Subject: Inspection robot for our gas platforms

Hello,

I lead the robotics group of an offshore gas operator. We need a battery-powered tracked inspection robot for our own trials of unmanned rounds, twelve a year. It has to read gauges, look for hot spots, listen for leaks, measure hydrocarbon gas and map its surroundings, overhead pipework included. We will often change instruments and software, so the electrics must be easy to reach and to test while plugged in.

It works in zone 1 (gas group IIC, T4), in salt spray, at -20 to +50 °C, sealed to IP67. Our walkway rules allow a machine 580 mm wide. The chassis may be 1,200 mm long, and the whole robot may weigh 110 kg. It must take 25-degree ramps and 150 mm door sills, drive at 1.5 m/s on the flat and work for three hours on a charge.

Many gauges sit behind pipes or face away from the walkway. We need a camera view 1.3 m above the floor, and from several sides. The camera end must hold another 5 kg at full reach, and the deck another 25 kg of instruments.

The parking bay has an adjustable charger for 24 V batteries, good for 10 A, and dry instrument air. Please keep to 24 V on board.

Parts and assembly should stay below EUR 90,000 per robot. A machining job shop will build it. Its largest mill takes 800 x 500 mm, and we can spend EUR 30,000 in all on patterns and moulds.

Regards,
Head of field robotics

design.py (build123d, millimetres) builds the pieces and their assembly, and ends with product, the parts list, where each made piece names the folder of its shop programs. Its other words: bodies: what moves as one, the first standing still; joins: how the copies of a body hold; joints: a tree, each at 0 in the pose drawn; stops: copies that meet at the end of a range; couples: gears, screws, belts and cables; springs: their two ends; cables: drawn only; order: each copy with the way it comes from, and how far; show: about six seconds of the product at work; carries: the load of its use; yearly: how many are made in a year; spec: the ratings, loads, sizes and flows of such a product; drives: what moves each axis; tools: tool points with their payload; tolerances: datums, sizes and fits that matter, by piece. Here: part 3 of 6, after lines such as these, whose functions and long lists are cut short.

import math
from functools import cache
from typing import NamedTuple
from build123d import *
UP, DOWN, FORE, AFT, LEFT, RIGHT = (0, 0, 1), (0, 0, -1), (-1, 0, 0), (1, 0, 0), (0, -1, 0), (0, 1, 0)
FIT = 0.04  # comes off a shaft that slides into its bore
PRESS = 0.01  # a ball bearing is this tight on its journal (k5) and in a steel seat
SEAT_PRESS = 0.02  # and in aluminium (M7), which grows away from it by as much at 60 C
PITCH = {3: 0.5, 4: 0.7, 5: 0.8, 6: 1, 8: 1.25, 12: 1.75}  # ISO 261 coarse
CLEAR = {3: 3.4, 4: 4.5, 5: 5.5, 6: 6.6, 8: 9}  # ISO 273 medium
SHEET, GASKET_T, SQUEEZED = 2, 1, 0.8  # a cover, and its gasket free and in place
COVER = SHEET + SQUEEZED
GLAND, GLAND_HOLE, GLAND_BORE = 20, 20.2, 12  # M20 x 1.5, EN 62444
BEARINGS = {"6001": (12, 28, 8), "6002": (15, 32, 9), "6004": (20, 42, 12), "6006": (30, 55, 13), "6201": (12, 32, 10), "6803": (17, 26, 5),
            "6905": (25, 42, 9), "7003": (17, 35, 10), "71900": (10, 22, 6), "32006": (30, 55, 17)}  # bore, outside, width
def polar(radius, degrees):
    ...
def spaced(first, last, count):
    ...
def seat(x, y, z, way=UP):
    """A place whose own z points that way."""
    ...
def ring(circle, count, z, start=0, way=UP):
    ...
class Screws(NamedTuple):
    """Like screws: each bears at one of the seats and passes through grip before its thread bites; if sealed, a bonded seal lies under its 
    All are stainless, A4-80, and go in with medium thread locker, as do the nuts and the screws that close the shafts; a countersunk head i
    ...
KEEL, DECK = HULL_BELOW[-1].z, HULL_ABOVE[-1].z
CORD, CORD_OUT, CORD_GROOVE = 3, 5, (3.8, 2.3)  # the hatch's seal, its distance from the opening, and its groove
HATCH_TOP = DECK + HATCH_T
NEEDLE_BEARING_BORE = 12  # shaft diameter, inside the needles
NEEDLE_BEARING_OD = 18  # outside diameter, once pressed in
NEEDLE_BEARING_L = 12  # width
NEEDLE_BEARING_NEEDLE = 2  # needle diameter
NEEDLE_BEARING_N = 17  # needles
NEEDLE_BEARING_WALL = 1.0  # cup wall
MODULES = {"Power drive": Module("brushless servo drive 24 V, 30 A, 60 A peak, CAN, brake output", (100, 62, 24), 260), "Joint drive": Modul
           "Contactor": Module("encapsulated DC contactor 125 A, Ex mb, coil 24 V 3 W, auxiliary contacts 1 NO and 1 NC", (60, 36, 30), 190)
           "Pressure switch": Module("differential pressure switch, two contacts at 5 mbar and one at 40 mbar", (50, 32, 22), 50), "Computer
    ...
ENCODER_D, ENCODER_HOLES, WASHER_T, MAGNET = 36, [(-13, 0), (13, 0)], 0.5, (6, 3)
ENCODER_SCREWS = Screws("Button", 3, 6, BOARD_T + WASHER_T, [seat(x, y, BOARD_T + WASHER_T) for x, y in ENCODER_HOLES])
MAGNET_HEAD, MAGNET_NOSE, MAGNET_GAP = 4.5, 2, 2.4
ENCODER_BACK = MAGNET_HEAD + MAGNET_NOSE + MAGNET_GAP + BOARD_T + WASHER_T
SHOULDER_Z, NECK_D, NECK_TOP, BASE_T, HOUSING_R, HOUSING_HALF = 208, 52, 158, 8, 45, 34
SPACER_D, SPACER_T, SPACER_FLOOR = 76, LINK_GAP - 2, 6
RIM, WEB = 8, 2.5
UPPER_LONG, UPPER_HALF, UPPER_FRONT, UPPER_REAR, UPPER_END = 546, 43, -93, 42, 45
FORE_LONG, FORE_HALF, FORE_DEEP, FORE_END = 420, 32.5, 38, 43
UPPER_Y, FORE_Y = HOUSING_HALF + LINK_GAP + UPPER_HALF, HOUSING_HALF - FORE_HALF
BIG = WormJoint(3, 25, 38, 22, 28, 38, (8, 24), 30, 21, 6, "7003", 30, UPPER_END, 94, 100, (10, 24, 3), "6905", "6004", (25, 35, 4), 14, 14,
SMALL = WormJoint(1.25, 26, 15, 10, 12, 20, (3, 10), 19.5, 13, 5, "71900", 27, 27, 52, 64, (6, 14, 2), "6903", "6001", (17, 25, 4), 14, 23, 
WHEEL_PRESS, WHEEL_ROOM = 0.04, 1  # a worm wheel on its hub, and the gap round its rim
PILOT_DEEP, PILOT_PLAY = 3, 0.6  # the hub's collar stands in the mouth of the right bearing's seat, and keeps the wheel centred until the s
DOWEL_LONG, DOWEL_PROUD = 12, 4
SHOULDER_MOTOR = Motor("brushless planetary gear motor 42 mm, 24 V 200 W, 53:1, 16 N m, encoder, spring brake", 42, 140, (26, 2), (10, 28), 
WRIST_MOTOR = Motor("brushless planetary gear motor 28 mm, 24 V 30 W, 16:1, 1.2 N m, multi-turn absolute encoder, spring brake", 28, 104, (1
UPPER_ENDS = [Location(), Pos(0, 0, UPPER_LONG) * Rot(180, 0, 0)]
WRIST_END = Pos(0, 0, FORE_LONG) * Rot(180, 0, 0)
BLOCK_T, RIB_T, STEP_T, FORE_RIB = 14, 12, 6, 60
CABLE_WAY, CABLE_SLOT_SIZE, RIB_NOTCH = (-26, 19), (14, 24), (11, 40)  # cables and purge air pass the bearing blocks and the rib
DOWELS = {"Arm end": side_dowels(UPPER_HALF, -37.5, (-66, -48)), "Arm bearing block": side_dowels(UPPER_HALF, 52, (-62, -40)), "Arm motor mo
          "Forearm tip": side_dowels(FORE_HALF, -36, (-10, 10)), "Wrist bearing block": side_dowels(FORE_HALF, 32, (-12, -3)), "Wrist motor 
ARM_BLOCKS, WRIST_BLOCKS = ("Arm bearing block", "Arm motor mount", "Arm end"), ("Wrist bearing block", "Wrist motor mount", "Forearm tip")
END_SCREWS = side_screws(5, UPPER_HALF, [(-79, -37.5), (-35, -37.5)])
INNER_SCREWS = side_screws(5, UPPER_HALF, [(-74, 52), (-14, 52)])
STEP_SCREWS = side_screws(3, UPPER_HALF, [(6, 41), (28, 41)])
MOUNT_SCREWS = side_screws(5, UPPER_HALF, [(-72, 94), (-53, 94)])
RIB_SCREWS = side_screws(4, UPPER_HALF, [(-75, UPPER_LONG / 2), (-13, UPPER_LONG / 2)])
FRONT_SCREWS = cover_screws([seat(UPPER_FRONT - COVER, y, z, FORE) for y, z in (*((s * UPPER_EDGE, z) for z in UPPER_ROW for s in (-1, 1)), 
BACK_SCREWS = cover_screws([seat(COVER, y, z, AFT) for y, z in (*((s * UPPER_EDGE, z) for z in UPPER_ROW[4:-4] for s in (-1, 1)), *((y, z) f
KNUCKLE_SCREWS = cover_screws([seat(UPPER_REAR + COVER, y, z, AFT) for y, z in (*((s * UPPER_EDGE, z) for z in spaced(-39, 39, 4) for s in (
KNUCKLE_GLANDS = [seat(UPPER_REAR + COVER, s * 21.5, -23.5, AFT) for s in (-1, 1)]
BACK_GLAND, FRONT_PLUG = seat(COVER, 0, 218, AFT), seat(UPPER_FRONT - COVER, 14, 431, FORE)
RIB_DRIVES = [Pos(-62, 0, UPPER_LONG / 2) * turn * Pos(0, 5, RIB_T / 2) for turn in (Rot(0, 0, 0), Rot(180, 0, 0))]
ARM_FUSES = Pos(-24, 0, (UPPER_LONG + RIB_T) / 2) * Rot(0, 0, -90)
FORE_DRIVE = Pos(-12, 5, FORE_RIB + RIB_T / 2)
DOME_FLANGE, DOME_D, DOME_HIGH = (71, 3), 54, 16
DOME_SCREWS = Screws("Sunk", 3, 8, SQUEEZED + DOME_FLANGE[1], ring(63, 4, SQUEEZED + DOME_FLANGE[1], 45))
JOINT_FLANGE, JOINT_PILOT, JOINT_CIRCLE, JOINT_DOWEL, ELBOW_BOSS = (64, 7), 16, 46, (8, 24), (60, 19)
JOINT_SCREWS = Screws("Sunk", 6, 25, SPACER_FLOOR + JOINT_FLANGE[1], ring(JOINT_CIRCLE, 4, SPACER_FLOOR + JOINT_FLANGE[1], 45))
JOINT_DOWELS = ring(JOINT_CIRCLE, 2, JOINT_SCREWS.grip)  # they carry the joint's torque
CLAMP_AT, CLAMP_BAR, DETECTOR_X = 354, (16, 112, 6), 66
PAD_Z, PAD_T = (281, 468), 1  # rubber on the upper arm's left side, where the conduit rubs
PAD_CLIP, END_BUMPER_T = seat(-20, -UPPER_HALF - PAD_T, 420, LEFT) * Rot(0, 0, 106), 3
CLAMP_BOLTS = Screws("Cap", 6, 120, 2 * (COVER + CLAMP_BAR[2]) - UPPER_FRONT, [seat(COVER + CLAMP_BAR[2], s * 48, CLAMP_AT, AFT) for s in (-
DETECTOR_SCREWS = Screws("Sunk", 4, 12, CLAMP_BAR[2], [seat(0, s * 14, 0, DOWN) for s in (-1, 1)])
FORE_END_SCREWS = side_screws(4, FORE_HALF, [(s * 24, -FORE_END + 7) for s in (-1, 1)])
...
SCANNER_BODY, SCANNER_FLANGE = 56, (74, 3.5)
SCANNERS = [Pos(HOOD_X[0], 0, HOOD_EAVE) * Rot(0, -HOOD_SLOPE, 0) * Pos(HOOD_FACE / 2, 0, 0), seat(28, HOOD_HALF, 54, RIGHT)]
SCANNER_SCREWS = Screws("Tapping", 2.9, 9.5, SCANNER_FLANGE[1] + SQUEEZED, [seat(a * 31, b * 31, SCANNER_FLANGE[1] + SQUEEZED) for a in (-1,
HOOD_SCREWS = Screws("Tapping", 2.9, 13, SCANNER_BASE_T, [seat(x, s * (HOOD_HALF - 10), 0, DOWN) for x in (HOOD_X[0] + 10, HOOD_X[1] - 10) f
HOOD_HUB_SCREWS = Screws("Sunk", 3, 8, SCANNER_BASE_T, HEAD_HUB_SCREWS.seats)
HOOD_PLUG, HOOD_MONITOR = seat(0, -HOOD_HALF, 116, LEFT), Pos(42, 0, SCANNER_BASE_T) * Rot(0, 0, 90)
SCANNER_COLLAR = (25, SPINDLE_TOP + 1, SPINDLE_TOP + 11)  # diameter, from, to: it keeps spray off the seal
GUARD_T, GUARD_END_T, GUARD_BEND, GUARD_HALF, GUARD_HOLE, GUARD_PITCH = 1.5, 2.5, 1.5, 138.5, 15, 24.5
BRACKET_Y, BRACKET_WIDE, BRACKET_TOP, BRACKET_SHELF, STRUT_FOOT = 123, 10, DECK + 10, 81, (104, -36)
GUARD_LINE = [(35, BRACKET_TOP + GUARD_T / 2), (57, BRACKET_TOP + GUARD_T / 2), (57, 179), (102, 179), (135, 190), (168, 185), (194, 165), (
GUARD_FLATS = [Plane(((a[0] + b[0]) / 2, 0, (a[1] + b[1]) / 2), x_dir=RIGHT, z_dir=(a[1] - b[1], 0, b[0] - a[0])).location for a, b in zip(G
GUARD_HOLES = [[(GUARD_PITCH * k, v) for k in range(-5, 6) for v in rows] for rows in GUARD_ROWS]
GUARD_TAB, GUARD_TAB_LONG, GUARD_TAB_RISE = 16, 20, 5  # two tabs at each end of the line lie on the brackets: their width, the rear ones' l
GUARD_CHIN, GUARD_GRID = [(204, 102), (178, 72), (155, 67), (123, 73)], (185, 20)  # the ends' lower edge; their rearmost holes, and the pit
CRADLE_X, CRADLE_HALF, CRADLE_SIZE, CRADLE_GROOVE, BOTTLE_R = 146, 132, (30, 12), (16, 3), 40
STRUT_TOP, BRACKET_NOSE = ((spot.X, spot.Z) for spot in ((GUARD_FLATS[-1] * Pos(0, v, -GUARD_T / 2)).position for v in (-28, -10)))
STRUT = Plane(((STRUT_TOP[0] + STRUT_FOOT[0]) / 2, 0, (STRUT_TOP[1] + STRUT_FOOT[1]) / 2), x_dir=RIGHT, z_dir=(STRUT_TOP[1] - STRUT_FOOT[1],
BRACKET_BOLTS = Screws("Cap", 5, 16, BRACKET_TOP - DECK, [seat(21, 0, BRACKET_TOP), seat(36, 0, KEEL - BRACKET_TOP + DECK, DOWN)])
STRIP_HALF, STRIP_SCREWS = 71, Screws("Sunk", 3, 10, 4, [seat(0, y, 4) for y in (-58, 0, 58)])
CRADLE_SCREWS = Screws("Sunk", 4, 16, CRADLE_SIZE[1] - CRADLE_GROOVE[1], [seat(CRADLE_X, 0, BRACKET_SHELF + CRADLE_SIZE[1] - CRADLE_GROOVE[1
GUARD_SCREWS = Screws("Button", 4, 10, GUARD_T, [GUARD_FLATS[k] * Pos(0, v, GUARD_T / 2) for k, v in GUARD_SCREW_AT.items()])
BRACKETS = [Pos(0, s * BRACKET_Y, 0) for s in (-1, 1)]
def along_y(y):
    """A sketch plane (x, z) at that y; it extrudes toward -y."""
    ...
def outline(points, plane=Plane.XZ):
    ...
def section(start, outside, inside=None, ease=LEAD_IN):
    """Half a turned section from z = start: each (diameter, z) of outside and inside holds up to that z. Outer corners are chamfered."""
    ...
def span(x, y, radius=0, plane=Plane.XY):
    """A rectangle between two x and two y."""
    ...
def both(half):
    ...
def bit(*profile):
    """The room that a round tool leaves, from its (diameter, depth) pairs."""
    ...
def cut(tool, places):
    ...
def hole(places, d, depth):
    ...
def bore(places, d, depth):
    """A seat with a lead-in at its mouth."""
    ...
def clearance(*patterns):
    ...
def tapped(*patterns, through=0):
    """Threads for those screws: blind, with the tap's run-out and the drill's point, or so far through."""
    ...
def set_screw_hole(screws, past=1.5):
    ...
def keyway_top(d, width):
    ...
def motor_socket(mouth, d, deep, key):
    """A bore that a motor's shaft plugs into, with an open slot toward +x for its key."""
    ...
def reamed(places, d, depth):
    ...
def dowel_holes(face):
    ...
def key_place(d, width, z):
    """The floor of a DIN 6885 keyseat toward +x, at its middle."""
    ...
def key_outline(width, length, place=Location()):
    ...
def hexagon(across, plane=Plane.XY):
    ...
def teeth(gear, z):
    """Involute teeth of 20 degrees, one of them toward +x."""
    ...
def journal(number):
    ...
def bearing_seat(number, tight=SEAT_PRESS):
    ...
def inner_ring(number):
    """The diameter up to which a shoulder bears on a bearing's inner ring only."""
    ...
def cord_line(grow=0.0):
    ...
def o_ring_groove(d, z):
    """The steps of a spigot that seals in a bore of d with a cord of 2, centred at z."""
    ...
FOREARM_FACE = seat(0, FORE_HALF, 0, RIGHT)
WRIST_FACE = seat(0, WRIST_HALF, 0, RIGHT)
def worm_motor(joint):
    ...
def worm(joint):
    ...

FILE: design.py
def tooth_gap(joint, y):
    """The room that the worm's thread sweeps out of its wheel at y off the middle, about +x. There the thread is a rack that rolls on the wheel's pitch circle."""
    tip, flank = joint.worm_d / 2 + 1.2 * joint.module, math.tan(math.radians(20))
    reach = math.sqrt(tip ** 2 - y ** 2)
    rack = [(joint.centre - h, s * (joint.lead / 4 + (joint.worm_d / 2 - math.hypot(h, y)) * flank) + joint.lead * math.atan2(y, h) / math.tau) for h in spaced(reach, reach - 2.5 * joint.module, 60) for s in (-1, 1)]
    sides = [], []
    for r in spaced(joint.centre - reach + 0.1 * joint.module, joint.rim + 0.1 * joint.module, 5):
        passes = [(s * math.sqrt(r ** 2 - x ** 2), x, z) for x, z in rack if x < r for s in (-1, 1)]
        angles = [math.degrees(math.atan2(along, x) - (along - z) / joint.radius) for along, x, z in passes]
        for side, pick in zip(sides, (min, max)):
            side.append(polar(r, pick(angles)))
    with BuildSketch(Plane.XY.offset(y)) as sketch:
        with BuildLine():
            for side in sides:
                Spline(*side)
            for pair in list(zip(*sides))[::4]:
                Line(*pair)
        make_face()
    return sketch.sketch


def worm_wheel(joint):
    """Bought with a throat that wraps the worm, so that each tooth bears along a line; one tooth points to -x, and the keyway to +y."""
    half, width = joint.face / 2, joint.wheel_key[0]
    with BuildPart() as gap:
        loft([tooth_gap(joint, y) for y in spaced(-half - 0.1, half + 0.1, 7)])
    with BuildPart() as wheel:
        with BuildSketch(Plane.XZ) as blank:
            add(span((joint.wheel_bore / 2, joint.rim), both(half)))
            chamfer(blank.vertices().group_by(Axis.X)[-1], joint.module / 2)
            chamfer(blank.vertices().group_by(Axis.X)[0], 0.3)
            with Locations((joint.centre, 0)):
                Circle(joint.worm_d / 2 - joint.module, mode=Mode.SUBTRACT)
        revolve(axis=Axis.Z)
        cut(gap.part, [Rot(0, 0, 180 + 360 * (k + 0.5) / joint.teeth) for k in range(joint.teeth)])
        extrude(span(both(width / 2), (0, keyway_top(joint.wheel_bore, width))), half, both=True, mode=Mode.SUBTRACT)
    return wheel.part


def wheel_key(joint):
    """Over a flat of the hexagon."""
    return Rot(0, 0, 90) * key_place(joint.wheel_bore, joint.wheel_key[0], 0)


def wheel_hub(joint):
    (left, right), (width, length) = joint.between, joint.wheel_key
    collar = BEARINGS[joint.right_bearing][1] - PILOT_PLAY
    with BuildPart() as hub:
        revolve(section(left, [(joint.hub, -joint.face / 2), (joint.wheel_bore + WHEEL_PRESS, joint.face / 2), (collar, right - 1), (inner_ring(joint.right_bearing), right)], ease=0.3), Axis.Z)
        extrude(hexagon(joint.hexagon, Plane.XY.offset(left)), right - left, mode=Mode.SUBTRACT)
        extrude(key_outline(width - PRESS, length, wheel_key(joint)), width, mode=Mode.SUBTRACT)
    return hub.part


def joint_shaft(joint, start, pilot, flange, middle, end, through=0.0):
    """From the face that it is bolted to, at z = 0; middle is where the wheel's centre lies, and end gives the last steps from the right bearing's outer face."""
    left, right = (middle + y for y in joint.between)
    steps, nose = [(d, right + BEARINGS[joint.right_bearing][2] + z) for d, z in end], joint.hexagon / 2 - 0.3
    with BuildPart() as shaft:
        revolve(section(-4, [(pilot - FIT, start), (flange[0] - FIT, start + flange[1]), (journal(joint.left_bearing), left), *steps], [(through, steps[-1][1])]), Axis.Z)
        extrude(hexagon(joint.hexagon - FIT, Plane.XY.offset(left)), right - left - 0.5)
        revolve(outline([(nose, right - 0.5), (nose + 3, right - 5.5), (nose + 3, right - 0.5)]), Axis.Z, mode=Mode.SUBTRACT)  # the hexagon's lead-in
        if through:
            hole([seat(0, 0, right)], through, right - left)
    return shaft.part


def make_arm_worm():
    return worm(BIG)


def make_wrist_worm():
    return worm(SMALL)


def make_arm_worm_wheel():
    return worm_wheel(BIG)


def make_wrist_worm_wheel():
    return worm_wheel(SMALL)


def make_arm_wheel_hub():
    return wheel_hub(BIG)


def make_wrist_wheel_hub():
    return wheel_hub(SMALL)


ARM_SHAFT_END = UPPER_Y - HOUSING_HALF + BIG.between[1] + BEARINGS[BIG.right_bearing][2]


def make_arm_shaft():
    with BuildPart() as shaft:
        add(joint_shaft(BIG, SPACER_FLOOR, JOINT_PILOT, JOINT_FLANGE, UPPER_Y - HOUSING_HALF, [(journal(BIG.right_bearing), -0.5)]))
        clearance(JOINT_SCREWS._replace(grip=JOINT_FLANGE[1]))
        hole(JOINT_DOWELS, JOINT_DOWEL[0], JOINT_FLANGE[1])
        tapped(Screws("Cap", 8, 14, 0, [seat(0, 0, ARM_SHAFT_END)]))
    return shaft.part


def make_wrist_shaft():
    with BuildPart() as shaft:
        end = [(journal(SMALL.right_bearing), 0), (WRIST_CLIP.groove, CLIP_GROOVE), (BEARINGS[SMALL.right_bearing][0] - FIT, 3)]  # with a groove for the circlip, DIN 471
        add(joint_shaft(SMALL, 0, WRIST_PILOT, WRIST_FLANGE, FORE_Y - WRIST_Y - WRIST_HALF, end, WRIST_BORE))
        clearance(WRIST_BOLTS)
    return shaft.part


def make_joint_spacer():
    with BuildPart() as spacer:
        revolve(section(0, [(SPACER_D, SPACER_T)], [(JOINT_PILOT, SPACER_FLOOR), (JOINT_FLANGE[0], SPACER_T)]), Axis.Z)
        hole(JOINT_SCREWS.seats, CLEAR[6], JOINT_SCREWS.grip)
        hole(JOINT_DOWELS, JOINT_DOWEL[0], JOINT_SCREWS.grip)
    return spacer.part


def make_magnet_screw():
    """Closes a shaft and carries its encoder's magnet; a pin spanner turns it."""
    d, head = 8, 26
    with BuildPart() as screw:
        revolve(section(-13, [(d, -2.5), (d - 1.6 * PITCH[d], 0), (head, MAGNET_HEAD), (9, MAGNET_HEAD + MAGNET_NOSE)], ease=0.4), Axis.Z)
        hole([seat(0, 0, MAGNET_HEAD + MAGNET_NOSE)], MAGNET[0] + 0.1, MAGNET[1])
        hole(ring(head / 2 + 4.5, 2, MAGNET_HEAD), 2, MAGNET_HEAD)
    return screw.part


def joint_encoder(joint):
    """The face that carries the encoder board; its z looks at the magnet."""
    return seat(0, joint.between[1] + BEARINGS[joint.right_bearing][2] + ENCODER_BACK, 0, LEFT)


def bearing_boss(joint, side, end, radius, pilot_radius):
    """In a link's side plate: the boss, seat and lip of a joint's bearing, and on the left the seat of its seal."""
    inner, pilot = joint.between[side > 0], PILOT_DEEP * (side > 0)
    d, outside, wide = BEARINGS[joint.right_bearing if side > 0 else joint.left_bearing]
    mouth, skin = end * seat(0, inner, 0, (0, -side, 0)), end * seat(0, side * joint.half, 0, (0, side, 0))
    with Locations(mouth):
        add(bit((2 * radius, 0), (2 * radius, joint.half - abs(inner) - 1)))
        if pilot:
            add(bit((2 * pilot_radius, -pilot), (2 * pilot_radius, 0)))
    bore([mouth * Pos(0, 0, pilot)], outside - SEAT_PRESS, wide + pilot)
    hole([mouth], (d + outside) / 2 if side < 0 else outside - 5, joint.half)
    if side < 0:
        bore([skin], *joint.seal[1:])


def worm_seat(joint, mouth, through):
    """The worm's two angular bearings stand face to face, and the shoulders take its thrust; the shims that set their play are left out."""
    _, outside, wide = BEARINGS[joint.worm_bearing]
    bore([mouth], outside - SEAT_PRESS, wide)
    hole([mouth], outside - 4, wide + through)


def block_dowel_holes(joint, name):
    reamed(DOWELS[name], joint.dowel, DOWEL_LONG - DOWEL_PROUD + 1)


def plate_dowel_holes(joint, names, ends):
    reamed([end * place * Rot(180, 0, 0) for end in ends for name in names for place in DOWELS[name]], joint.dowel, DOWEL_PROUD + 0.7)


# ---------------------------------------------------------------- upper arm

UPPER_INNER, FORE_INNER = UPPER_HALF - RIM, FORE_HALF - RIM


def side_pockets(half, side, x, lengths):
    for z in lengths:
        extrude(span(x, z, 9, along_y(side * (half - WEB))), side * RIM, mode=Mode.SUBTRACT)


def upper_side(side):
    near, far = UPPER_END, UPPER_LONG - UPPER_END
    with BuildPart() as plate:
        with BuildSketch(along_y(side * UPPER_HALF)) as sketch:
            Polygon((UPPER_FRONT, -UPPER_END), (UPPER_REAR, -UPPER_END), (UPPER_REAR, near), (0, near), (0, far), (UPPER_REAR, far), (UPPER_REAR, UPPER_LONG + UPPER_END), (UPPER_FRONT, UPPER_LONG + UPPER_END), align=None)
            fillet(sketch.vertices().filter_by(lambda v: abs(v.X) < 0.01), 3.5)
        extrude(amount=side * RIM)
        side_pockets(UPPER_HALF, side, (UPPER_FRONT + 9, -9), [z for a, b in ((104, UPPER_LONG / 2 - 8), (61, 85)) for z in ((a, b), (UPPER_LONG - b, UPPER_LONG - a))])
        side_pockets(UPPER_HALF, side, (UPPER_FRONT + 9, -38), [(-28, 43), (UPPER_LONG - 43, UPPER_LONG + 28)])
        for end in UPPER_ENDS:
            bearing_boss(BIG, side, Pos(end.position), 28, 28)
        if side > 0:
            skins = [Pos(end.position) * seat(0, UPPER_HALF, 0, RIGHT) for end in UPPER_ENDS]
            tapped(DOME_SCREWS.on(*skins))
            hole([skin * ENCODER_LEAD for skin in skins], SLEEVE[1] + 0.1, BIG.right_boss + PILOT_DEEP)  # the encoder's cable
        clearance(*(screws.on(*UPPER_ENDS) for screws in (END_SCREWS, INNER_SCREWS, STEP_SCREWS, MOUNT_SCREWS)), RIB_SCREWS)
        tapped(FRONT_SCREWS, BACK_SCREWS, KNUCKLE_SCREWS.on(*UPPER_ENDS))
        plate_dowel_holes(BIG, ARM_BLOCKS, UPPER_ENDS)
    return plate.part


def make_upper_arm_left():
    return upper_side(-1)


def make_upper_arm_right():
    return upper_side(1)


def wheel_pocket(x, way):
    """Clears the worm wheel's rim."""
    extrude(span(x, both(BIG.face / 2 + 3), 4.5, Plane.XY.offset(way * (BIG.rim + WHEEL_ROOM))), -way * STEP_T, mode=Mode.SUBTRACT)


def make_arm_end():
    with BuildPart() as end:
        extrude(span((UPPER_FRONT, UPPER_REAR), both(UPPER_INNER), plane=Plane.XY.offset(-UPPER_END)), STEP_T)
        extrude(span((UPPER_FRONT, -BIG.end_at), both(UPPER_INNER), plane=Plane.XY.offset(-UPPER_END)), UPPER_END - BIG.end_at)
        wheel_pocket((-20, 20), -1)
        worm_seat(BIG, seat(-BIG.centre, 0, -BIG.end_at), 1)
        block_dowel_holes(BIG, "Arm end")
        tapped(END_SCREWS, FRONT_SCREWS, KNUCKLE_SCREWS)
    return end.part


def make_arm_bearing_block():
    with BuildPart() as block:
        extrude(span((UPPER_FRONT, 0), both(UPPER_INNER), plane=Plane.XY.offset(BIG.block_at)), BLOCK_T)
        worm_seat(BIG, seat(-BIG.centre, 0, BIG.block_at, DOWN), BLOCK_T)
        for y in both(CABLE_WAY[1]):
            extrude(key_outline(*CABLE_SLOT_SIZE, Pos(CABLE_WAY[0], y, BIG.block_at)), BLOCK_T, mode=Mode.SUBTRACT)
        block_dowel_holes(BIG, "Arm bearing block")
        tapped(INNER_SCREWS, BACK_SCREWS)
    return block.part


def make_arm_step():
    with BuildPart() as step:
        extrude(span((-4, UPPER_REAR), both(UPPER_INNER), plane=Plane.XY.offset(UPPER_END)), -STEP_T - 2)
        wheel_pocket((-20, 24), 1)
        tapped(STEP_SCREWS, KNUCKLE_SCREWS)
    return step.part


def motor_mount(name, joint, motor, x, half, screws):
    with BuildPart() as mount:
        extrude(span(x, both(half), plane=Plane.XY.offset(joint.motor_at)), -motor.screws.grip)
        bore([worm_motor(joint) * Rot(180, 0, 0)], motor.pilot[0], motor.screws.grip)
        clearance(motor.screws.on(worm_motor(joint)))
        block_dowel_holes(joint, name)
        tapped(screws)
    return mount.part


def make_arm_motor_mount():
    return motor_mount("Arm motor mount", BIG, SHOULDER_MOTOR, (-88, -28), UPPER_INNER, MOUNT_SCREWS)


def rib(x, half, z, way, side, *units):
    with BuildPart() as wall:
        extrude(span(x, both(half), plane=Plane.XY.offset(z)), RIB_T / 2, both=True)
        extrude(way.moved(Pos(0, 0, z)), RIB_T, both=True, mode=Mode.SUBTRACT)
        tapped(side)
        tapped(*(MODULES[name].screws.on(place) for name, place in units), through=RIB_T)
    return wall.part


def make_arm_rib():
    deep, wide = RIB_NOTCH
    return rib((UPPER_FRONT, 0), UPPER_INNER, UPPER_LONG / 2, span(both(deep), both(wide / 2), 5), RIB_SCREWS, *(("Joint drive", place) for place in RIB_DRIVES), ("Arm fuse block", ARM_FUSES))


def link_cover(x, half, z, screws, glands=()):
    """A sheet over its gasket on a link's edge at x. The butt joints of the plates under it are closed with flange sealant."""
    out = math.copysign(1, x + 0.1)
    with BuildPart() as cover:
        extrude(span(both(half), z, 1, Plane.YZ.offset(x + out * SQUEEZED)), out * SHEET)
        clearance(screws)
        if glands:
            hole(glands, GLAND_HOLE, COVER)
    return cover.part


def link_gasket(x, half, z, ends, screws):
    """A frame as wide as the link's rims, and ends wide at the two ends."""
    plane, thick = Plane.YZ.offset(x), math.copysign(GASKET_T, x + 0.1)
    with BuildPart() as gasket:
        extrude(span(both(half), z, 1, plane), thick)
        extrude(span(both(half - RIM), (z[0] + ends, z[1] - ends), 2, plane), thick, mode=Mode.SUBTRACT)
        clearance(screws)
    return gasket.part


def round_gasket(d, opening, screws):
    with BuildPart() as gasket:
        revolve(section(0, [(d, GASKET_T)], [(opening, GASKET_T)], 0), Axis.Z)
        hole(screws.seats, CLEAR[screws.d], screws.grip)
    return gasket.part


UPPER_SPAN, BACK_SPAN, FORE_SPAN = (-UPPER_END, UPPER_LONG + UPPER_END), (UPPER_END + 4, UPPER_LONG - UPPER_END - 4), (-FORE_END, FORE_LONG + FORE_END)


def make_arm_front_gasket():
    return link_gasket(UPPER_FRONT, UPPER_HALF, UPPER_SPAN, 10, FRONT_SCREWS)


def make_arm_back_gasket():
    return link_gasket(0, UPPER_HALF, BACK_SPAN, 10, BACK_SCREWS)


def make_knuckle_gasket():
    return link_gasket(UPPER_REAR, UPPER_HALF, both(UPPER_END), RIM, KNUCKLE_SCREWS)


def make_dome_gasket():
    return round_gasket(DOME_FLANGE[0], DOME_D - 2, DOME_SCREWS)


def make_arm_front_cover():
    return link_cover(UPPER_FRONT, UPPER_HALF, UPPER_SPAN, FRONT_SCREWS, [FRONT_PLUG])


def make_arm_back_cover():
    return link_cover(0, UPPER_HALF, BACK_SPAN, BACK_SCREWS, [BACK_GLAND])


def make_shoulder_cover():
    return link_cover(UPPER_REAR, UPPER_HALF, both(UPPER_END), KNUCKLE_SCREWS)


def make_elbow_cover():
    return link_cover(UPPER_REAR, UPPER_HALF, both(UPPER_END), KNUCKLE_SCREWS, KNUCKLE_GLANDS)


def make_encoder_dome():
    ceiling = joint_encoder(BIG).position.Y - UPPER_HALF
    with BuildPart() as dome:
        revolve(section(SQUEEZED, [(DOME_FLANGE[0], DOME_SCREWS.grip), (DOME_D, DOME_HIGH + SQUEEZED)], [(DOME_D - 3, ceiling), (0, DOME_HIGH + SQUEEZED)], 0.8), Axis.Z)
        clearance(DOME_SCREWS)
        tapped(ENCODER_SCREWS.on(seat(0, 0, ceiling, DOWN)))
    return dome.part


def make_arm_pad():
    with BuildPart() as pad:
        extrude(span((UPPER_FRONT, 0), PAD_Z, plane=along_y(-UPPER_HALF)), PAD_T)
        cut(bit((12, -PAD_T), (12, 0)), MOUNT_SCREWS.on(UPPER_ENDS[1]).seats)
    return pad.part


def make_arm_bumper():
    with BuildPart() as strip:  # on each end of a side plate
        extrude(span((UPPER_FRONT, UPPER_REAR), both(RIM / 2), 1), END_BUMPER_T)
    return strip.part


def make_clamp_bar():
    wide, long, thick = CLAMP_BAR
    with BuildPart() as bar:
        extrude(span(both(wide / 2), both(long / 2), 2), thick)
        hole([seat(0, place.position.Y, thick) for place in CLAMP_BOLTS.seats], CLEAR[6], thick)
        clearance(DETECTOR_SCREWS)
    return bar.part


# ---------------------------------------------------------------- forearm

ELBOW_CAP_FACE = seat(0, -FORE_HALF, 0, LEFT)
LID_FACE = seat(0, FORE_HALF, FORE_LONG - 20, RIGHT)
CABLE_SLOT = Pos(0, 0, FORE_LONG) * Rot(0, SLOT_TURN, 0)


def fore_side(side):
    with BuildPart() as plate:
        extrude(span(both(FORE_DEEP), FORE_SPAN, plane=along_y(side * FORE_HALF)), side * RIM)
        side_pockets(FORE_HALF, side, both(FORE_DEEP - 9), [(FORE_RIB + 9, FORE_LONG - SMALL.motor_at - 3)])
        bearing_boss(SMALL, side, Pos(0, 0, FORE_LONG), 26.5 if side > 0 else 20, 16.5)
        if side > 0:
            with Locations(FOREARM_FACE):
                add(bit((ELBOW_BOSS[0], 1), ELBOW_BOSS))
            bore([FOREARM_FACE], JOINT_PILOT, 5)
            dowel_holes(FOREARM_FACE)
            tapped(JOINT_SCREWS.on(FOREARM_FACE), LID_SCREWS.on(LID_FACE))
        else:
            hole([ELBOW_CAP_FACE], ELBOW_HOLE, RIM)
            tapped(ELBOW_CAP_SCREWS.on(ELBOW_CAP_FACE))
        clearance(FORE_END_SCREWS, FORE_RIB_SCREWS, *(screws.on(WRIST_END) for screws in (FORE_END_SCREWS, WRIST_BLOCK_SCREWS, WRIST_MOUNT_SCREWS)))
        tapped(FORE_SCREWS.on(*FORE_FACES))
        plate_dowel_holes(SMALL, WRIST_BLOCKS, [WRIST_END])
    return plate.part


def make_forearm_left():
    return fore_side(-1)


def cable_slot(frame=Location(), grow=0.0):
    wide, long, _ = WRIST_SLOT
    return key_outline(wide + 2 * grow, long + wide + 2 * grow, frame * CABLE_SLOT * seat(0, FORE_HALF, -long / 2, RIGHT))


def make_forearm_right():
    with BuildPart() as plate:
        add(fore_side(1))
        extrude(cable_slot(), -WRIST_SLOT[2], mode=Mode.SUBTRACT)
    return plate.part

def make_forearm_end():
    with BuildPart() as end:
        extrude(span(both(FORE_DEEP), both(FORE_INNER), plane=Plane.XY.offset(-FORE_END)), 12)
        tapped(FORE_END_SCREWS, FORE_SCREWS.on(*FORE_FACES))
    return end.part


def make_forearm_tip():
    with BuildPart() as tip:
        extrude(span(both(FORE_DEEP), both(FORE_INNER), plane=Plane.XY.offset(-FORE_END)), FORE_END - SMALL.end_at)
        worm_seat(SMALL, seat(-SMALL.centre, 0, -SMALL.end_at), 1)
        block_dowel_holes(SMALL, "Forearm tip")
        tapped(FORE_END_SCREWS, FORE_SCREWS.on(*FORE_FACES))
    return tip.part


def make_tip_bumper():
    with BuildPart() as pad:
        extrude(span(both(FORE_DEEP), both(FORE_HALF), 1), END_BUMPER_T)
    return pad.part


def make_wrist_bearing_block():
    with BuildPart() as block:
        extrude(span((-FORE_DEEP, FORE_DEEP - 1), both(FORE_INNER), plane=Plane.XY.offset(SMALL.block_at)), 10)
        worm_seat(SMALL, seat(-SMALL.centre, 0, SMALL.block_at, DOWN), 10)
        hole([seat(15, 0, SMALL.block_at + 10)], 18, 10)
        block_dowel_holes(SMALL, "Wrist bearing block")
        tapped(WRIST_BLOCK_SCREWS)
    return block.part


def make_wrist_motor_mount():
    return motor_mount("Wrist motor mount", SMALL, WRIST_MOTOR, (-FORE_DEEP, 10), FORE_INNER, WRIST_MOUNT_SCREWS)


def make_forearm_rib():
    return rib(both(FORE_DEEP), FORE_INNER, FORE_RIB, key_outline(16, 22, Pos(24, 0)), FORE_RIB_SCREWS, ("Joint drive", FORE_DRIVE))


def make_forearm_top_cover():
    return link_cover(FORE_DEEP, FORE_HALF, FORE_SPAN, FORE_SCREWS)


def make_forearm_bottom_cover():
    return link_cover(FORE_DEEP, FORE_HALF, FORE_SPAN, FORE_SCREWS, [FORE_GLAND])


def make_elbow_cap():
    with BuildPart() as cap:
        with Locations((0, 0, SQUEEZED)):
            Cylinder(ELBOW_CAP / 2, ELBOW_CAP_T, align=(Align.CENTER, Align.CENTER, Align.MIN))
        clearance(ELBOW_CAP_SCREWS)
    return cap.part


def make_forearm_gasket():
    return link_gasket(FORE_DEEP, FORE_HALF, FORE_SPAN, 10, FORE_SCREWS)


def make_elbow_gasket():
    return round_gasket(ELBOW_CAP, ELBOW_HOLE, ELBOW_CAP_SCREWS)


def make_cable_lid():
    frame = Pos(0, 0, SQUEEZED) * LID_FACE.inverse()
    with BuildPart() as lid:
        add(box_cover(*LID_SIZE, 5, LID_SCREWS))
        extrude(cable_slot(frame, LID_WALL), LID_CHANNEL + SHEET)
        extrude(cable_slot(frame), LID_CHANNEL, mode=Mode.SUBTRACT)
    return lid.part


def make_lid_gasket():
    return box_gasket(*LID_SIZE, 5, (10, 10), LID_SCREWS)


# ---------------------------------------------------------------- wrist box, spindles and head

PAN_DRIVE = Pos(PAN_X, 0, SHELF_Z)
HEAD_SEAL = HEAD_GAP + HEAD_WALL / 2  # the pan shaft's O-ring in the head's floor


def make_wrist_box():
    plane, top = Plane.YZ.offset(WRIST_X[0]), seat(PAN_X, 0, WRIST_Z[1])
    with BuildPart() as box:
        extrude(span(both(WRIST_HALF), WRIST_Z, 6, plane), WRIST_X[1] - WRIST_X[0])
        extrude(span((-WRIST_HALF + WRIST_WALL, WRIST_HALF - WRIST_THICK_WALL), (WRIST_Z[0] + WRIST_WALL, WRIST_Z[1] - WRIST_ROOF), 8.2, plane), WRIST_X[1] - WRIST_X[0], mode=Mode.SUBTRACT)
        bore([top], SPINDLE_D, WRIST_ROOF + 1)
        bore([WRIST_FACE], WRIST_PILOT, WRIST_THICK_WALL + 1)
        clearance(SHELF_SCREWS)
        cut(bit((ROOF_SCREWS.d + 2 * ROOF_SCREWS.grip, 0), (ROOF_SCREWS.d, ROOF_SCREWS.grip)), ROOF_SCREWS.seats)  # countersunk right down to the thread
        tapped(ROOF_SCREWS, SPINDLE_SCREWS.on(top), WRIST_BOLTS.on(WRIST_FACE), WRIST_SCREWS.on(*WRIST_FACES))
    return box.part


def box_cover(wide, high, radius, screws, glands=()):
    with BuildPart() as cover:
        extrude(span(both(wide / 2), both(high / 2), radius, Plane.XY.offset(SQUEEZED)), SHEET)
        clearance(screws)
        if glands:
            hole(glands, GLAND_HOLE, COVER)
    return cover.part


def box_gasket(wide, high, radius, rims, screws):
    with BuildPart() as gasket:
        extrude(span(both(wide / 2), both(high / 2), radius), GASKET_T)
        extrude(span(both(wide / 2 - rims[0]), both(high / 2 - rims[1]), 4), GASKET_T, mode=Mode.SUBTRACT)
        clearance(screws)
    return gasket.part


def make_wrist_gasket():
    return box_gasket(2 * WRIST_HALF, WRIST_Z[1] - WRIST_Z[0], 6, (WRIST_THICK_WALL, WRIST_ROOF), WRIST_SCREWS)


def make_wrist_front_cover():
    return box_cover(2 * WRIST_HALF, WRIST_Z[1] - WRIST_Z[0], 6, WRIST_SCREWS)


def make_wrist_back_cover():
    return box_cover(2 * WRIST_HALF, WRIST_Z[1] - WRIST_Z[0], 6, WRIST_SCREWS, [WRIST_GLAND])


def make_pan_shelf():
    with BuildPart() as shelf:
        extrude(span((PAN_X - 20, PAN_X + 22), (-WRIST_HALF + WRIST_WALL, 19), 2, Plane.XY.offset(SHELF_Z)), SHELF_T)
        bore([PAN_DRIVE * Rot(180, 0, 0)], PAN_MOTOR.pilot[0], SHELF_T)
        clearance(PAN_MOTOR.screws.on(PAN_DRIVE))
        tapped(SHELF_SCREWS)
    return shelf.part


def make_spindle_housing():
    _, outside, wide = BEARINGS["6803"]
    with BuildPart() as housing:
        revolve(section(SPINDLE_FOOT, [*o_ring_groove(SPINDLE_D, SPINDLE_SEAL), (SPINDLE_D - FIT, 0), SPINDLE_FLANGE, (SPINDLE_D, SPINDLE_TOP)], [(bearing_seat("6803", PRESS), SPINDLE_FOOT + wide), (outside - 3, SPINDLE_SHOULDER - wide), (bearing_seat("6803", PRESS), SPINDLE_TOP)]), Axis.Z)
        clearance(SPINDLE_SCREWS)
    return housing.part


def spindle(end, floor, journal_d, groove=()):
    """A shaft whose hub stands at floor, under a circlip; the hub's set screw bears on its flat. groove: the steps for an O-ring."""
    top, (narrow, wide) = floor + SPINDLE_HUB[3], RING_GROOVE
    with BuildPart() as shaft:
        revolve(section(end, [(17 - FIT, RING_AT - wide / 2), (narrow, RING_AT + wide / 2), (17 - FIT, SPINDLE_FOOT), (journal_d, SPINDLE_SHOULDER), *groove, (20 - FIT, floor),
                              (HUB_BORE - FIT, top), (SPINDLE_CLIP.groove, top + CLIP_GROOVE), (HUB_BORE - FIT, top + HUB_END)]), Axis.Z)
        extrude(span((-HUB_BORE, -HUB_FLAT), both(HUB_BORE), plane=Plane.XY.offset(floor + SPINDLE_HUB[1])), SPINDLE_HUB[3], mode=Mode.SUBTRACT)
    return shaft.part


def make_pan_shaft():
    with BuildPart() as shaft:
        add(spindle(PAN_END, HEAD_GAP + HEAD_WALL, journal("6803"), o_ring_groove(20, HEAD_SEAL)))
        motor_socket(seat(0, 0, PAN_END, DOWN), *PAN_SOCKET)
    return shaft.part


def make_scanner_shaft():
    with BuildPart() as shaft:
        add(spindle(SCANNER_END, SCANNER_GAP + SCANNER_BASE_T, SCANNER_JOURNAL))
        hole([seat(0, 0, SCANNER_END, DOWN)], SCANNER_BORE, 140)  # it carries the leads, and the air that keeps the hood under pressure
    return shaft.part


def make_scanner_collar():
    d, start, end = SCANNER_COLLAR
    with BuildPart() as collar:
        revolve(section(start, [(d, end)], [(20, end)]), Axis.Z)
    return collar.part


def make_pan_collar():
    with BuildPart() as collar:
        revolve(section(SPINDLE_FOOT - 11, [(27, SPINDLE_FOOT - 1), (inner_ring("6803") + 0.6, SPINDLE_FOOT)], [(17, SPINDLE_FOOT)], 0.3), Axis.Z)
        set_screw_hole(RING_SET_SCREW)
    return collar.part


def make_spindle_hub():
    flange, thick, boss, high = SPINDLE_HUB
    with BuildPart() as hub:
        revolve(section(0, [(flange, thick), (boss, high)], [(HUB_BORE, high)]), Axis.Z)
        tapped(HOOD_HUB_SCREWS.on(Pos(0, 0, -SCANNER_BASE_T)), through=thick)
        set_screw_hole(HUB_SET_SCREW)
    return hub.part


def make_head_frame():
    plane, wide = Plane.YZ.offset(HEAD_X[0]), HEAD_X[1] - HEAD_X[0]
    with BuildPart() as frame:
        extrude(span(HEAD_Y, (0, HEAD_HIGH), 4, plane), wide)
        extrude(span((HEAD_Y[0] + HEAD_FRONT, HEAD_Y[1] - HEAD_WALL), (HEAD_WALL, HEAD_HIGH - HEAD_WALL), 8.2, plane), wide, mode=Mode.SUBTRACT)
        extrude(span(both(FACE_SIZE[0] / 2 + 0.2), both(FACE_SIZE[1] / 2 + 0.2), 5.2, Plane(FACE)), FACE_T, mode=Mode.SUBTRACT)
        extrude(span(both(FACE_HOLE[0] / 2), both(FACE_HOLE[1] / 2), 4.5, Plane(FACE)), -(HEAD_FRONT - FACE_T + 2), mode=Mode.SUBTRACT)
        bore([seat(0, 0, 0, DOWN)], 20, HEAD_WALL)
        hole([HEAD_GLAND], GLAND_HOLE, HEAD_WALL)
        clearance(HEAD_HUB_SCREWS)
        tapped(HEAD_SCREWS.on(*HEAD_FACES), FACE_SCREWS.on(FACE), MODULES["Head switch"].screws.on(HEAD_SWITCH), MODULES["Outlet monitor"].screws.on(HEAD_MONITOR))
        tapped(HEAD_OUTLET.on(FACE), through=HEAD_FRONT + 2)
    return frame.part


def make_head_cover():
    return box_cover(HEAD_Y[1] - HEAD_Y[0], HEAD_HIGH, 4, HEAD_SCREWS)


def make_head_gasket():
    return box_gasket(HEAD_Y[1] - HEAD_Y[0], HEAD_HIGH, 4, (HEAD_FRONT, HEAD_WALL), HEAD_SCREWS)


def slot_outline(name, grow=0.0, z=0.0):
    centre, wide, high = SLOTS[name]
    with BuildSketch(Plane.XY.offset(z)) as sketch:
        with Locations(centre):
            SlotOverall(high + grow, wide + grow, rotation=90)
    return sketch.sketch


def make_face_plate():
    with BuildPart() as plate:
        extrude(span(both(FACE_SIZE[0] / 2), both(FACE_SIZE[1] / 2), 5), FACE_T)
        for centre, _, window, _ in SENSORS.values():
            hole([seat(*centre, FACE_T)], window, FACE_T)
        for name in SLOTS:
            extrude(slot_outline(name), FACE_T, mode=Mode.SUBTRACT)
        clearance(FACE_SCREWS, HEAD_OUTLET, *map(sensor_screws, [*SENSORS, *SLOTS]))
    return plate.part


BEZEL = Pos(*SENSORS["Thermal camera"][0], FACE_T)


def make_thermal_bezel():
    with BuildPart() as bezel:
        extrude(span(both(BEZEL_SIDE / 2), both(BEZEL_SIDE / 2), 3), BEZEL_T)
        with Locations((0, 0, BEZEL_HIGH / 2)):
            Cylinder(BEZEL_RING / 2, BEZEL_HIGH)
        bore([seat(0, 0, BEZEL_HIGH)], BEZEL_BORE, BEZEL_HIGH)
        clearance(sensor_screws("Thermal camera").on(BEZEL.inverse()))
    return bezel.part


def make_face_bumper():
    x, y = (HEAD_X[1] - HEAD_X[0]) / 2, HEAD_HIGH / 2 - 3
    with BuildPart() as bumper:
        extrude(outline([(-x, y), (-x, 2), (-x + 9, 2), (-x + 9, y - 7), (x - 9, y - 7), (x - 9, 17 - y), (-x + 36, 17 - y), (-x + 36, -y), (x, -y), (x, y)], Plane.XY), BUMPER_T)
    return bumper.part


def make_side_bumper():
    with BuildPart() as bumper:
        extrude(span((-64, 66), (28, 49)), BUMPER_T)
    return bumper.part


# ---------------------------------------------------------------- rear box and scanners

BOX_INNER = BOX_WIDE / 2 - BOX_SIDE
BOX_SPINDLE = Pos(SCANNER_X, 0, BOX_HIGH)
SCANNER_DRIVE = Pos(SCANNER_MOTOR_X, 0, SCANNER_SHELF)


def make_box_side():
    with BuildPart() as side:
        extrude(span(both(BOX_LONG / 2), (0, BOX_HIGH), plane=along_y(BOX_WIDE / 2)), BOX_SIDE)
        side_pockets(BOX_WIDE / 2, 1, both(BOX_LONG / 2 - 9), [(BOX_LID + 1, BOX_HIGH - BOX_LID - 1)])
        clearance(BOX_SIDE_SCREWS)
        tapped(BOX_SCREWS.on(*BOX_FACES))
    return side.part


def box_lid(z):
    extrude(span(both(BOX_LONG / 2), both(BOX_INNER), plane=Plane.XY.offset(z)), BOX_LID)
    tapped(BOX_SIDE_SCREWS, BOX_SCREWS.on(*BOX_FACES))


def make_box_floor():
    with BuildPart() as floor:
        box_lid(0)
        tapped(BOX_FEET, *(MODULES[name].screws.on(place) for name, place in IN_BOX))
    return floor.part


def make_box_top():
    with BuildPart() as top:
        box_lid(BOX_HIGH - BOX_LID)
        extrude(span((-BOX_LONG / 2 + 17, -12), both(BOX_INNER - 6), 9, Plane.XY.offset(BOX_HIGH - BOX_LID)), BOX_LID - 3, mode=Mode.SUBTRACT)
        bore([BOX_SPINDLE], SPINDLE_D, BOX_LID)
        tapped(SPINDLE_SCREWS.on(BOX_SPINDLE), Screws("Cap", 3, 6, 0, [BOX_SPINDLE * seat(x, y, -BOX_LID, DOWN) for x, y in SCANNER_POSTS]))
    return top.part


def make_box_front_cover():
    return box_cover(BOX_WIDE, BOX_HIGH, 1, BOX_SCREWS, [BOX_GLAND])


def make_box_back_cover():
    return box_cover(BOX_WIDE, BOX_HIGH, 1, BOX_SCREWS, [BOX_VALVE, BOX_SOCKET])


def make_box_gasket():
    return box_gasket(BOX_WIDE, BOX_HIGH, 1, (BOX_SIDE, BOX_LID), BOX_SCREWS)


def make_scanner_shelf():
    with BuildPart() as shelf:
        extrude(span((-59, 16), both(39), 6, Plane.XY.offset(SCANNER_SHELF)), 4)
        hole([seat(0, 0, SCANNER_SHELF + 4)], 14, 4)
        hole([SCANNER_DRIVE * Pos(0, 0, 4)], SCANNER_MOTOR.pilot[0] + 0.2, 4)
        clearance(POST_SCREWS, SCANNER_MOTOR.screws.on(SCANNER_DRIVE))
        tapped(SLIP_RING_SCREWS, INDEX_THREAD, through=4)
    return shelf.part


def make_scanner_gear():
    low, high = SCANNER_TEETH_Z
    with BuildPart() as gear:
        extrude(teeth(SCANNER_GEAR, low), high - low)
        revolve(section(high - 2, [(27, SPINDLE_FOOT - 1), (inner_ring("6803") + 0.6, SPINDLE_FOOT)], ease=0.3), Axis.Z)
        bore([seat(0, 0, low, DOWN)], 17, SPINDLE_FOOT - low)
        hole([seat(*INDEX_AT, high)], MAGNET[0] + 0.1, high - low)
        set_screw_hole(RING_SET_SCREW)
    return gear.part


def make_scanner_pinion():
    low, high = SCANNER_TEETH_Z
    with BuildPart() as pinion:
        extrude(teeth(SCANNER_PINION, low), high - low)
        revolve(section(high - 2, [(12, high + 9)]), Axis.Z)
        bore([seat(0, 0, low, DOWN)], SCANNER_MOTOR.shaft[0], high + 9 - low)
        set_screw_hole(PINION_SET_SCREW)
    return pinion.part


def hood_body(wall, pad):
    """The hood, or its hollow within wall; the two faces that carry scanners are pad thick."""
    slope = Plane(SCANNERS[0])
    with BuildPart() as body:
        extrude(span((HOOD_X[0] + wall, HOOD_X[1] - wall), (-HOOD_HALF + wall, HOOD_HALF - pad), HOOD_R - wall, Plane.XY.offset(-wall)), 200)
        extrude(span((-200, HOOD_FACE / 2 - wall), (-HOOD_HALF - 0.2 + wall, HOOD_HALF + 0.2 - pad), HOOD_R - wall, slope.offset(-pad)), -250, mode=Mode.INTERSECT)
        with BuildSketch(Plane.XZ) as side:
            ridge, run = Vector(HOOD_X[0], HOOD_EAVE) + Vector(polar(HOOD_FACE - wall, HOOD_SLOPE)), Vector(polar(1, HOOD_SLOPE - 90))
            corner = ridge + run * ((HOOD_X[1] - wall - ridge.X) / run.X)
            Polygon(corner, corner - run * 200, (-200, -10), (corner.X, -10), align=None)
            fillet(side.vertices().sort_by_distance(corner)[0], HOOD_BLEND - wall)
        extrude(amount=2 * HOOD_HALF, both=True, mode=Mode.INTERSECT)
    return body.part


def hood_floor(play):
    return span((HOOD_X[0] + 2 + play, HOOD_X[1] - 2 - play), both(HOOD_HALF - 2 - play), HOOD_R - 2 - play)


def make_scanner_hood():
    with BuildPart() as hood:
        add(hood_body(0, 0))
        add(hood_body(HOOD_WALL, HOOD_PAD), mode=Mode.SUBTRACT)
        with Locations(*HOOD_SCREWS.seats):
            add(bit((16, 2), (16, 18)))
        extrude(hood_floor(0), SCANNER_BASE_T, mode=Mode.SUBTRACT)
        hole(HOOD_SCREWS.seats, 2.3, 15)
        for place in SCANNERS:
            extrude(span(both(SCANNER_BODY / 2 + 0.4), both(SCANNER_BODY / 2 + 0.4), 8, Plane(place)), -HOOD_PAD - 0.5, mode=Mode.SUBTRACT)
            hole(SCANNER_SCREWS.on(place).seats, 2.3, 12)
        hole([HOOD_PLUG], 8, HOOD_WALL + 1)
    return hood.part


def make_scanner_gasket():
    with BuildPart() as gasket:
        extrude(span(both(SCANNER_FLANGE[0] / 2), both(SCANNER_FLANGE[0] / 2), 7), GASKET_T)
        extrude(span(both(SCANNER_BODY / 2 + 0.4), both(SCANNER_BODY / 2 + 0.4), 8), GASKET_T, mode=Mode.SUBTRACT)
        clearance(SCANNER_SCREWS)
    return gasket.part


def make_scanner_base():
    with BuildPart() as base:
        extrude(hood_floor(0.3), SCANNER_BASE_T)  # the gap takes the sealant
        hole([seat(0, 0, 0, DOWN)], 20.2, SCANNER_BASE_T)
        clearance(HOOD_SCREWS, HOOD_HUB_SCREWS)
        tapped(MODULES["Outlet monitor"].screws.on(HOOD_MONITOR), through=SCANNER_BASE_T)
    return base.part


# ---------------------------------------------------------------- guard


GUARD_GAPS = [(-GUARD_HALF, -BRACKET_Y - GUARD_TAB / 2), both(BRACKET_Y - GUARD_TAB / 2), (BRACKET_Y + GUARD_TAB / 2, GUARD_HALF)]  # beside and between the tabs


def make_guard():
    (toe, foot), (wall, _), last = *GUARD_LINE[:2], math.dist(*GUARD_LINE[-2:]) / 2
    with BuildPart() as guard:
        with BuildSketch(along_y(GUARD_HALF)):
            with BuildLine():
                FilletPolyline(*GUARD_LINE, radius=GUARD_BEND + GUARD_T / 2)
            trace(line_width=GUARD_T)
        extrude(amount=2 * GUARD_HALF)
        for gap in GUARD_GAPS:
            extrude(span((toe, wall + GUARD_T), gap, plane=Plane.XY.offset(foot)), GUARD_TAB_RISE, both=True, mode=Mode.SUBTRACT)
            extrude(span(gap, (-last - 1, GUARD_TAB_LONG - last), plane=Plane(GUARD_FLATS[-1])), GUARD_T, both=True, mode=Mode.SUBTRACT)
        cut(bit((GUARD_HOLE, -GUARD_T), (GUARD_HOLE, GUARD_T)), [flat * Pos(*spot) for flat, spots in zip(GUARD_FLATS, GUARD_HOLES) for spot in spots])
        clearance(GUARD_SCREWS.on(*BRACKETS))
    return guard.part


def guard_end(front, top, rows):
    """front: its outline from the chin round to the guard's top; rows: each one's first and last column of holes, from the rear, and the first row's height is top."""
    rear, pitch = GUARD_GRID
    with BuildPart() as end:
        with BuildSketch():
            with BuildLine():
                Polyline(*GUARD_LINE[3:-1], *GUARD_CHIN, *front, close=True)
            make_face()
            offset(amount=GUARD_T / 2)
            with Locations(*((rear - pitch * k, top - pitch * row) for row, (first, last) in enumerate(rows) for k in range(first, last + 1))):
                Circle(GUARD_HOLE / 2, mode=Mode.SUBTRACT)
        extrude(amount=GUARD_END_T)
    return end.part


def make_guard_left_end():
    wall, _ = GUARD_LINE[2]
    return guard_end([(89, 97), (85, 112), (78, 119), (wall, 119), GUARD_LINE[2]], 163, [(1, 5), (0, 5), (0, 4), (0, 4), (1, 2)])


def make_guard_right_end():
    """Its wing shields the regulator. Its holes stand a little higher, so that the wing keeps a web over the hatch."""
    _, top = GUARD_LINE[2]
    return guard_end([(75, 96), (46, 112), (30, HATCH_TOP + 1), (-52, HATCH_TOP + 1), (-52, 168), (32, 168), (32, top)], 167, [(1, 7), (0, 11), (0, 11), (0, 4), (1, 2)])


def make_guard_bracket():
    top, bottom = (place.position.Z for place in BRACKET_BOLTS.seats)
    shelf, (nose, high) = (100, 184), BRACKET_NOSE
    with BuildPart() as bracket:
        with BuildSketch(along_y(BRACKET_WIDE / 2)) as sketch:
            with BuildLine():
                FilletPolyline((26, KEEL), (70, KEEL), (86, -30), (86, 34), (71, 73), (42, DECK), (15, DECK), radius=24)
                Polyline((15, DECK), (15, top), (50, top), *((x, BRACKET_SHELF) for x in shelf), (shelf[1] + 2, high), (nose, high), STRUT_TOP, STRUT_FOOT, (82, bottom), (26, bottom), (26, KEEL))
            make_face()
            for x, radius in zip(shelf, (20, 6)):
                fillet(sketch.vertices().filter_by(lambda v: abs(v.X - x) < 0.01), radius)
            with BuildSketch(mode=Mode.SUBTRACT):
                Polygon((104, 58), (104, 2), (150, 58), align=None)
                offset(amount=6)
        extrude(amount=BRACKET_WIDE)
        clearance(BRACKET_BOLTS)
        tapped(STRIP_SCREWS.on(STRUT), CRADLE_SCREWS, GUARD_SCREWS)
    return bracket.part


def make_rub_strip():
    with BuildPart() as strip:
        extrude(span(both(BRACKET_WIDE / 2), both(STRIP_HALF), 2), STRIP_SCREWS.grip)
        clearance(STRIP_SCREWS)
    return strip.part

def make_bottle_cradle():
    wide, high = CRADLE_SIZE
    with BuildPart() as cradle:
        extrude(span((CRADLE_X - wide / 2, CRADLE_X + wide / 2), both(CRADLE_HALF), plane=Plane.XY.offset(BRACKET_SHELF)), high)
        extrude(span((CRADLE_X - CRADLE_GROOVE[0] / 2, CRADLE_X + CRADLE_GROOVE[0] / 2), both(CRADLE_HALF), plane=Plane.XY.offset(BRACKET_SHELF + high)), -CRADLE_GROOVE[1], mode=Mode.SUBTRACT)
        clearance(CRADLE_SCREWS.on(*BRACKETS))
    return cradle.part


# ---------------------------------------------------------------- bought pieces

STANDARDS = {"Cap": "ISO4762", "Button": "ISO7380", "Sunk": "ISO10642", "Hex": "ISO4017", "Set": "ISO4026", "Tapping": "TAPPING"}


def turned(start, outside, inside=None, ease=0.3):
    with BuildPart() as piece:
        revolve(section(start, outside, inside, ease), Axis.Z)
    return piece.part


def make_screw(kind, d, length):
    high = {"Cap": d, "Button": 0.55 * d, "Sunk": 0, "Hex": 0.66 * d, "Set": 0, "Tapping": 0.83 * d}[kind]
    head = {"Cap": [(1.5 * d + 1, 0), (1.5 * d + 1, 0.9 * d), (1.3 * d + 1, d)], "Button": [(1.4 * d + 1.8, 0), (1.4 * d + 1.8, 0.08 * d), (1.3 * d + 1, 0.35 * d), (0.9 * d, high)],
            "Sunk": [(2.24 * d, 0)], "Hex": [(d, high)], "Set": [(d, 0)], "Tapping": [(1.9 * d, 0), (1.9 * d, 0.5 * d), (1.25 * d, high)]}[kind]
    shank = [(0, -length), (0.8 * d, -length), (d, 0.1 * d - length), *([(d, -0.62 * d if kind == "Sunk" else 0)] if kind != "Set" else [])]
    with BuildPart() as screw:
        revolve(outline([(w / 2, z) for w, z in (*shank, *head, (0, high))]), Axis.Z)
        if kind == "Hex":
            extrude(hexagon(1.625 * d), high)
        else:
            extrude(hexagon((0.8 if kind == "Cap" else 0.5 if kind == "Set" else 0.62) * d, Plane.XY.offset(high)), -0.4 * d, mode=Mode.SUBTRACT)
    return screw.part


def make_nut(d, across, high):
    with BuildPart() as nut:
        extrude(hexagon(across), high)
        hole([seat(0, 0, high)], d, high)
    return nut.part


def make_locking_nut():
    with BuildPart() as nut:
        add(make_nut(6, 10, 5.2))
        revolve(section(5, [(9.4, 7)], [(6, 7)], 0.6), Axis.Z)
    return nut.part


def make_dome_nut():
    with BuildPart() as nut:
        extrude(hexagon(18), 9.6)
        with BuildSketch(Plane.XZ) as dome:
            add(span((0, 8.5), (0, 24)))
            fillet(dome.vertices().sort_by(lambda v: v.X + v.Y)[-1], 8.2)
        revolve(axis=Axis.Z)
        hole([seat(0, 0, 0, DOWN)], 12, 14.4)
    return nut.part


def make_ring(d, outside, high):
    return turned(0, [(outside, high)], [(d, high)], 0)


def make_bearing(number, outer):
    d, outside, wide = BEARINGS[number]
    split_at = d + 0.32 * (outside - d)
    return turned(0, [(outside, wide)], [(split_at + 0.2, wide)]) if outer else turned(0, [(split_at, wide)], [(d, wide)])


TAPER_BORE = 30  # bore
TAPER_OD = 55  # outside diameter
TAPER_T = 17  # width in all, back to back
TAPER_B = 17  # width of the inner ring
TAPER_CW = 13  # width of the outer ring
TAPER_RI = 1  # inner ring: corner radius at the back, smallest
TAPER_RO = 1.0  # outer ring: corner radius at the back, smallest
TAPER_ROLLER = 5.9  # roller diameter, middle
TAPER_N = 19  # rollers
TAPER_ANGLE = 15.996  # outer raceway from the axis
TAPER_LEAN = 14.064  # roller axis from the shaft's axis
TAPER_APEX = -76.837  # height where the cones meet
TAPER_S = 87.448  # from there to the roller's middle


def make_taper_outer_ring():
    slope = math.tan(math.radians(TAPER_ANGLE))
    with BuildPart() as ring:
        Cylinder(TAPER_OD / 2, TAPER_CW, align=(Align.CENTER, Align.CENTER, Align.MIN))
        fillet(ring.edges().filter_by(GeomType.CIRCLE).sort_by(Axis.Z)[0], TAPER_RO)
        Cone(0.04 - TAPER_APEX * slope, 0.04 + (TAPER_CW - TAPER_APEX) * slope, TAPER_CW, align=(Align.CENTER, Align.CENTER, Align.MIN), mode=Mode.SUBTRACT)
    return ring.part


def make_taper_inner_ring():
    half = math.radians(TAPER_ANGLE - TAPER_LEAN)  # the roller's own taper
    slope = math.tan(math.radians(TAPER_LEAN) - half)
    long = 0.68 * TAPER_B
    low, high = TAPER_T - 0.87 * TAPER_B, TAPER_T - 0.19 * TAPER_B  # the raceway lies between two ribs
    r_low, r_high = (low - TAPER_APEX) * slope + 0.05, (high - TAPER_APEX) * slope + 0.05
    cage = (TAPER_BORE + TAPER_OD) / 4 + 0.2 * TAPER_ROLLER
    flare = 0.41 * TAPER_B * math.tan(math.radians(TAPER_LEAN))
    with BuildPart() as ring:
        with Locations((0, 0, (low + high) / 2)):
            Cone(cage - flare, cage + flare, 0.82 * TAPER_B)
            Cone(cage - flare - 0.12 * TAPER_ROLLER, cage + flare - 0.12 * TAPER_ROLLER, 0.82 * TAPER_B, mode=Mode.SUBTRACT)
        with Locations(*[Rot(0, 0, 360 * k / TAPER_N) * Pos(0, 0, TAPER_APEX) * Rot(0, TAPER_LEAN, 0) * Pos(0, 0, TAPER_S) for k in range(TAPER_N)]):
            Cone((TAPER_S - long / 2) * math.tan(half), (TAPER_S + long / 2) * math.tan(half), long)
        with BuildSketch(Plane.XZ):
            Polygon((TAPER_BORE / 2, TAPER_T - TAPER_B), (r_low + 0.12 * TAPER_ROLLER, TAPER_T - TAPER_B), (r_low + 0.12 * TAPER_ROLLER, low), (r_low, low), (r_high, high),
                    (r_high + 0.35 * TAPER_ROLLER, high), (r_high + 0.35 * TAPER_ROLLER, TAPER_T), (TAPER_BORE / 2, TAPER_T), align=None)
        revolve(axis=Axis.Z)
        fillet(ring.edges().filter_by(GeomType.CIRCLE).group_by(Axis.Z)[-1].sort_by(SortBy.RADIUS)[0], TAPER_RI)
    return ring.part


def make_needle_bearing_cup():
    with BuildPart() as cup:
        Cylinder(NEEDLE_BEARING_OD / 2, NEEDLE_BEARING_L)
        fillet(cup.edges().filter_by(GeomType.CIRCLE), 0.8 * NEEDLE_BEARING_WALL)  # drawn and rolled over
        Cylinder(NEEDLE_BEARING_OD / 2 - NEEDLE_BEARING_WALL, NEEDLE_BEARING_L - 2 * NEEDLE_BEARING_WALL, mode=Mode.SUBTRACT)
        Cylinder(NEEDLE_BEARING_BORE / 2 + 0.2 * NEEDLE_BEARING_NEEDLE, NEEDLE_BEARING_L, mode=Mode.SUBTRACT)  # the lips keep the cage in
    return Pos(0, 0, NEEDLE_BEARING_L / 2) * cup.part


def make_needle_bearing_needles():
    middle, room = (NEEDLE_BEARING_BORE + NEEDLE_BEARING_NEEDLE) / 2, NEEDLE_BEARING_L - 2 * NEEDLE_BEARING_WALL
    with BuildPart() as needles:
        Cylinder(middle + 0.25 * NEEDLE_BEARING_NEEDLE, room - 0.2)  # the cage
        Cylinder(middle - 0.2 * NEEDLE_BEARING_NEEDLE, room, mode=Mode.SUBTRACT)
        with PolarLocations(middle, NEEDLE_BEARING_N):
            Cylinder(NEEDLE_BEARING_NEEDLE / 2 - 0.01, room - 0.4 * NEEDLE_BEARING_NEEDLE - 0.6)
    return Pos(0, 0, NEEDLE_BEARING_L / 2) * needles.part


def make_seal(d, outside, wide):
    h = (outside - d) / 2 + 0.05  # the rubber case is tight in its bore
    with BuildPart() as seal:
        revolve(outline([(d / 2 + a * h, b * wide) for a, b in ((0.93, 1), (1, 0.9), (1, 0.1), (0.93, 0), (0.72, 0), (0.72, 0.72), (0.4, 0.72), (0.4, 0.1), (0.2, 0.05), (0, 0.28), (0.2, 1))]), Axis.Z)
    return seal.part


def make_o_ring(d, cord):
    with BuildPart() as seal:
        Torus((d + cord) / 2, cord / 2)
    return seal.part


def make_hatch_seal():
    path = cord_line().wire().moved(Pos(0, 0, DECK - CORD_GROOVE[1] + CORD / 2))
    with BuildPart() as seal:
        with BuildSketch(Plane(path @ 0, z_dir=path % 0)):
            Circle(CORD / 2)
        sweep(path=path)
    return seal.part


GROMMET_HOLE = 20  # hole in the panel
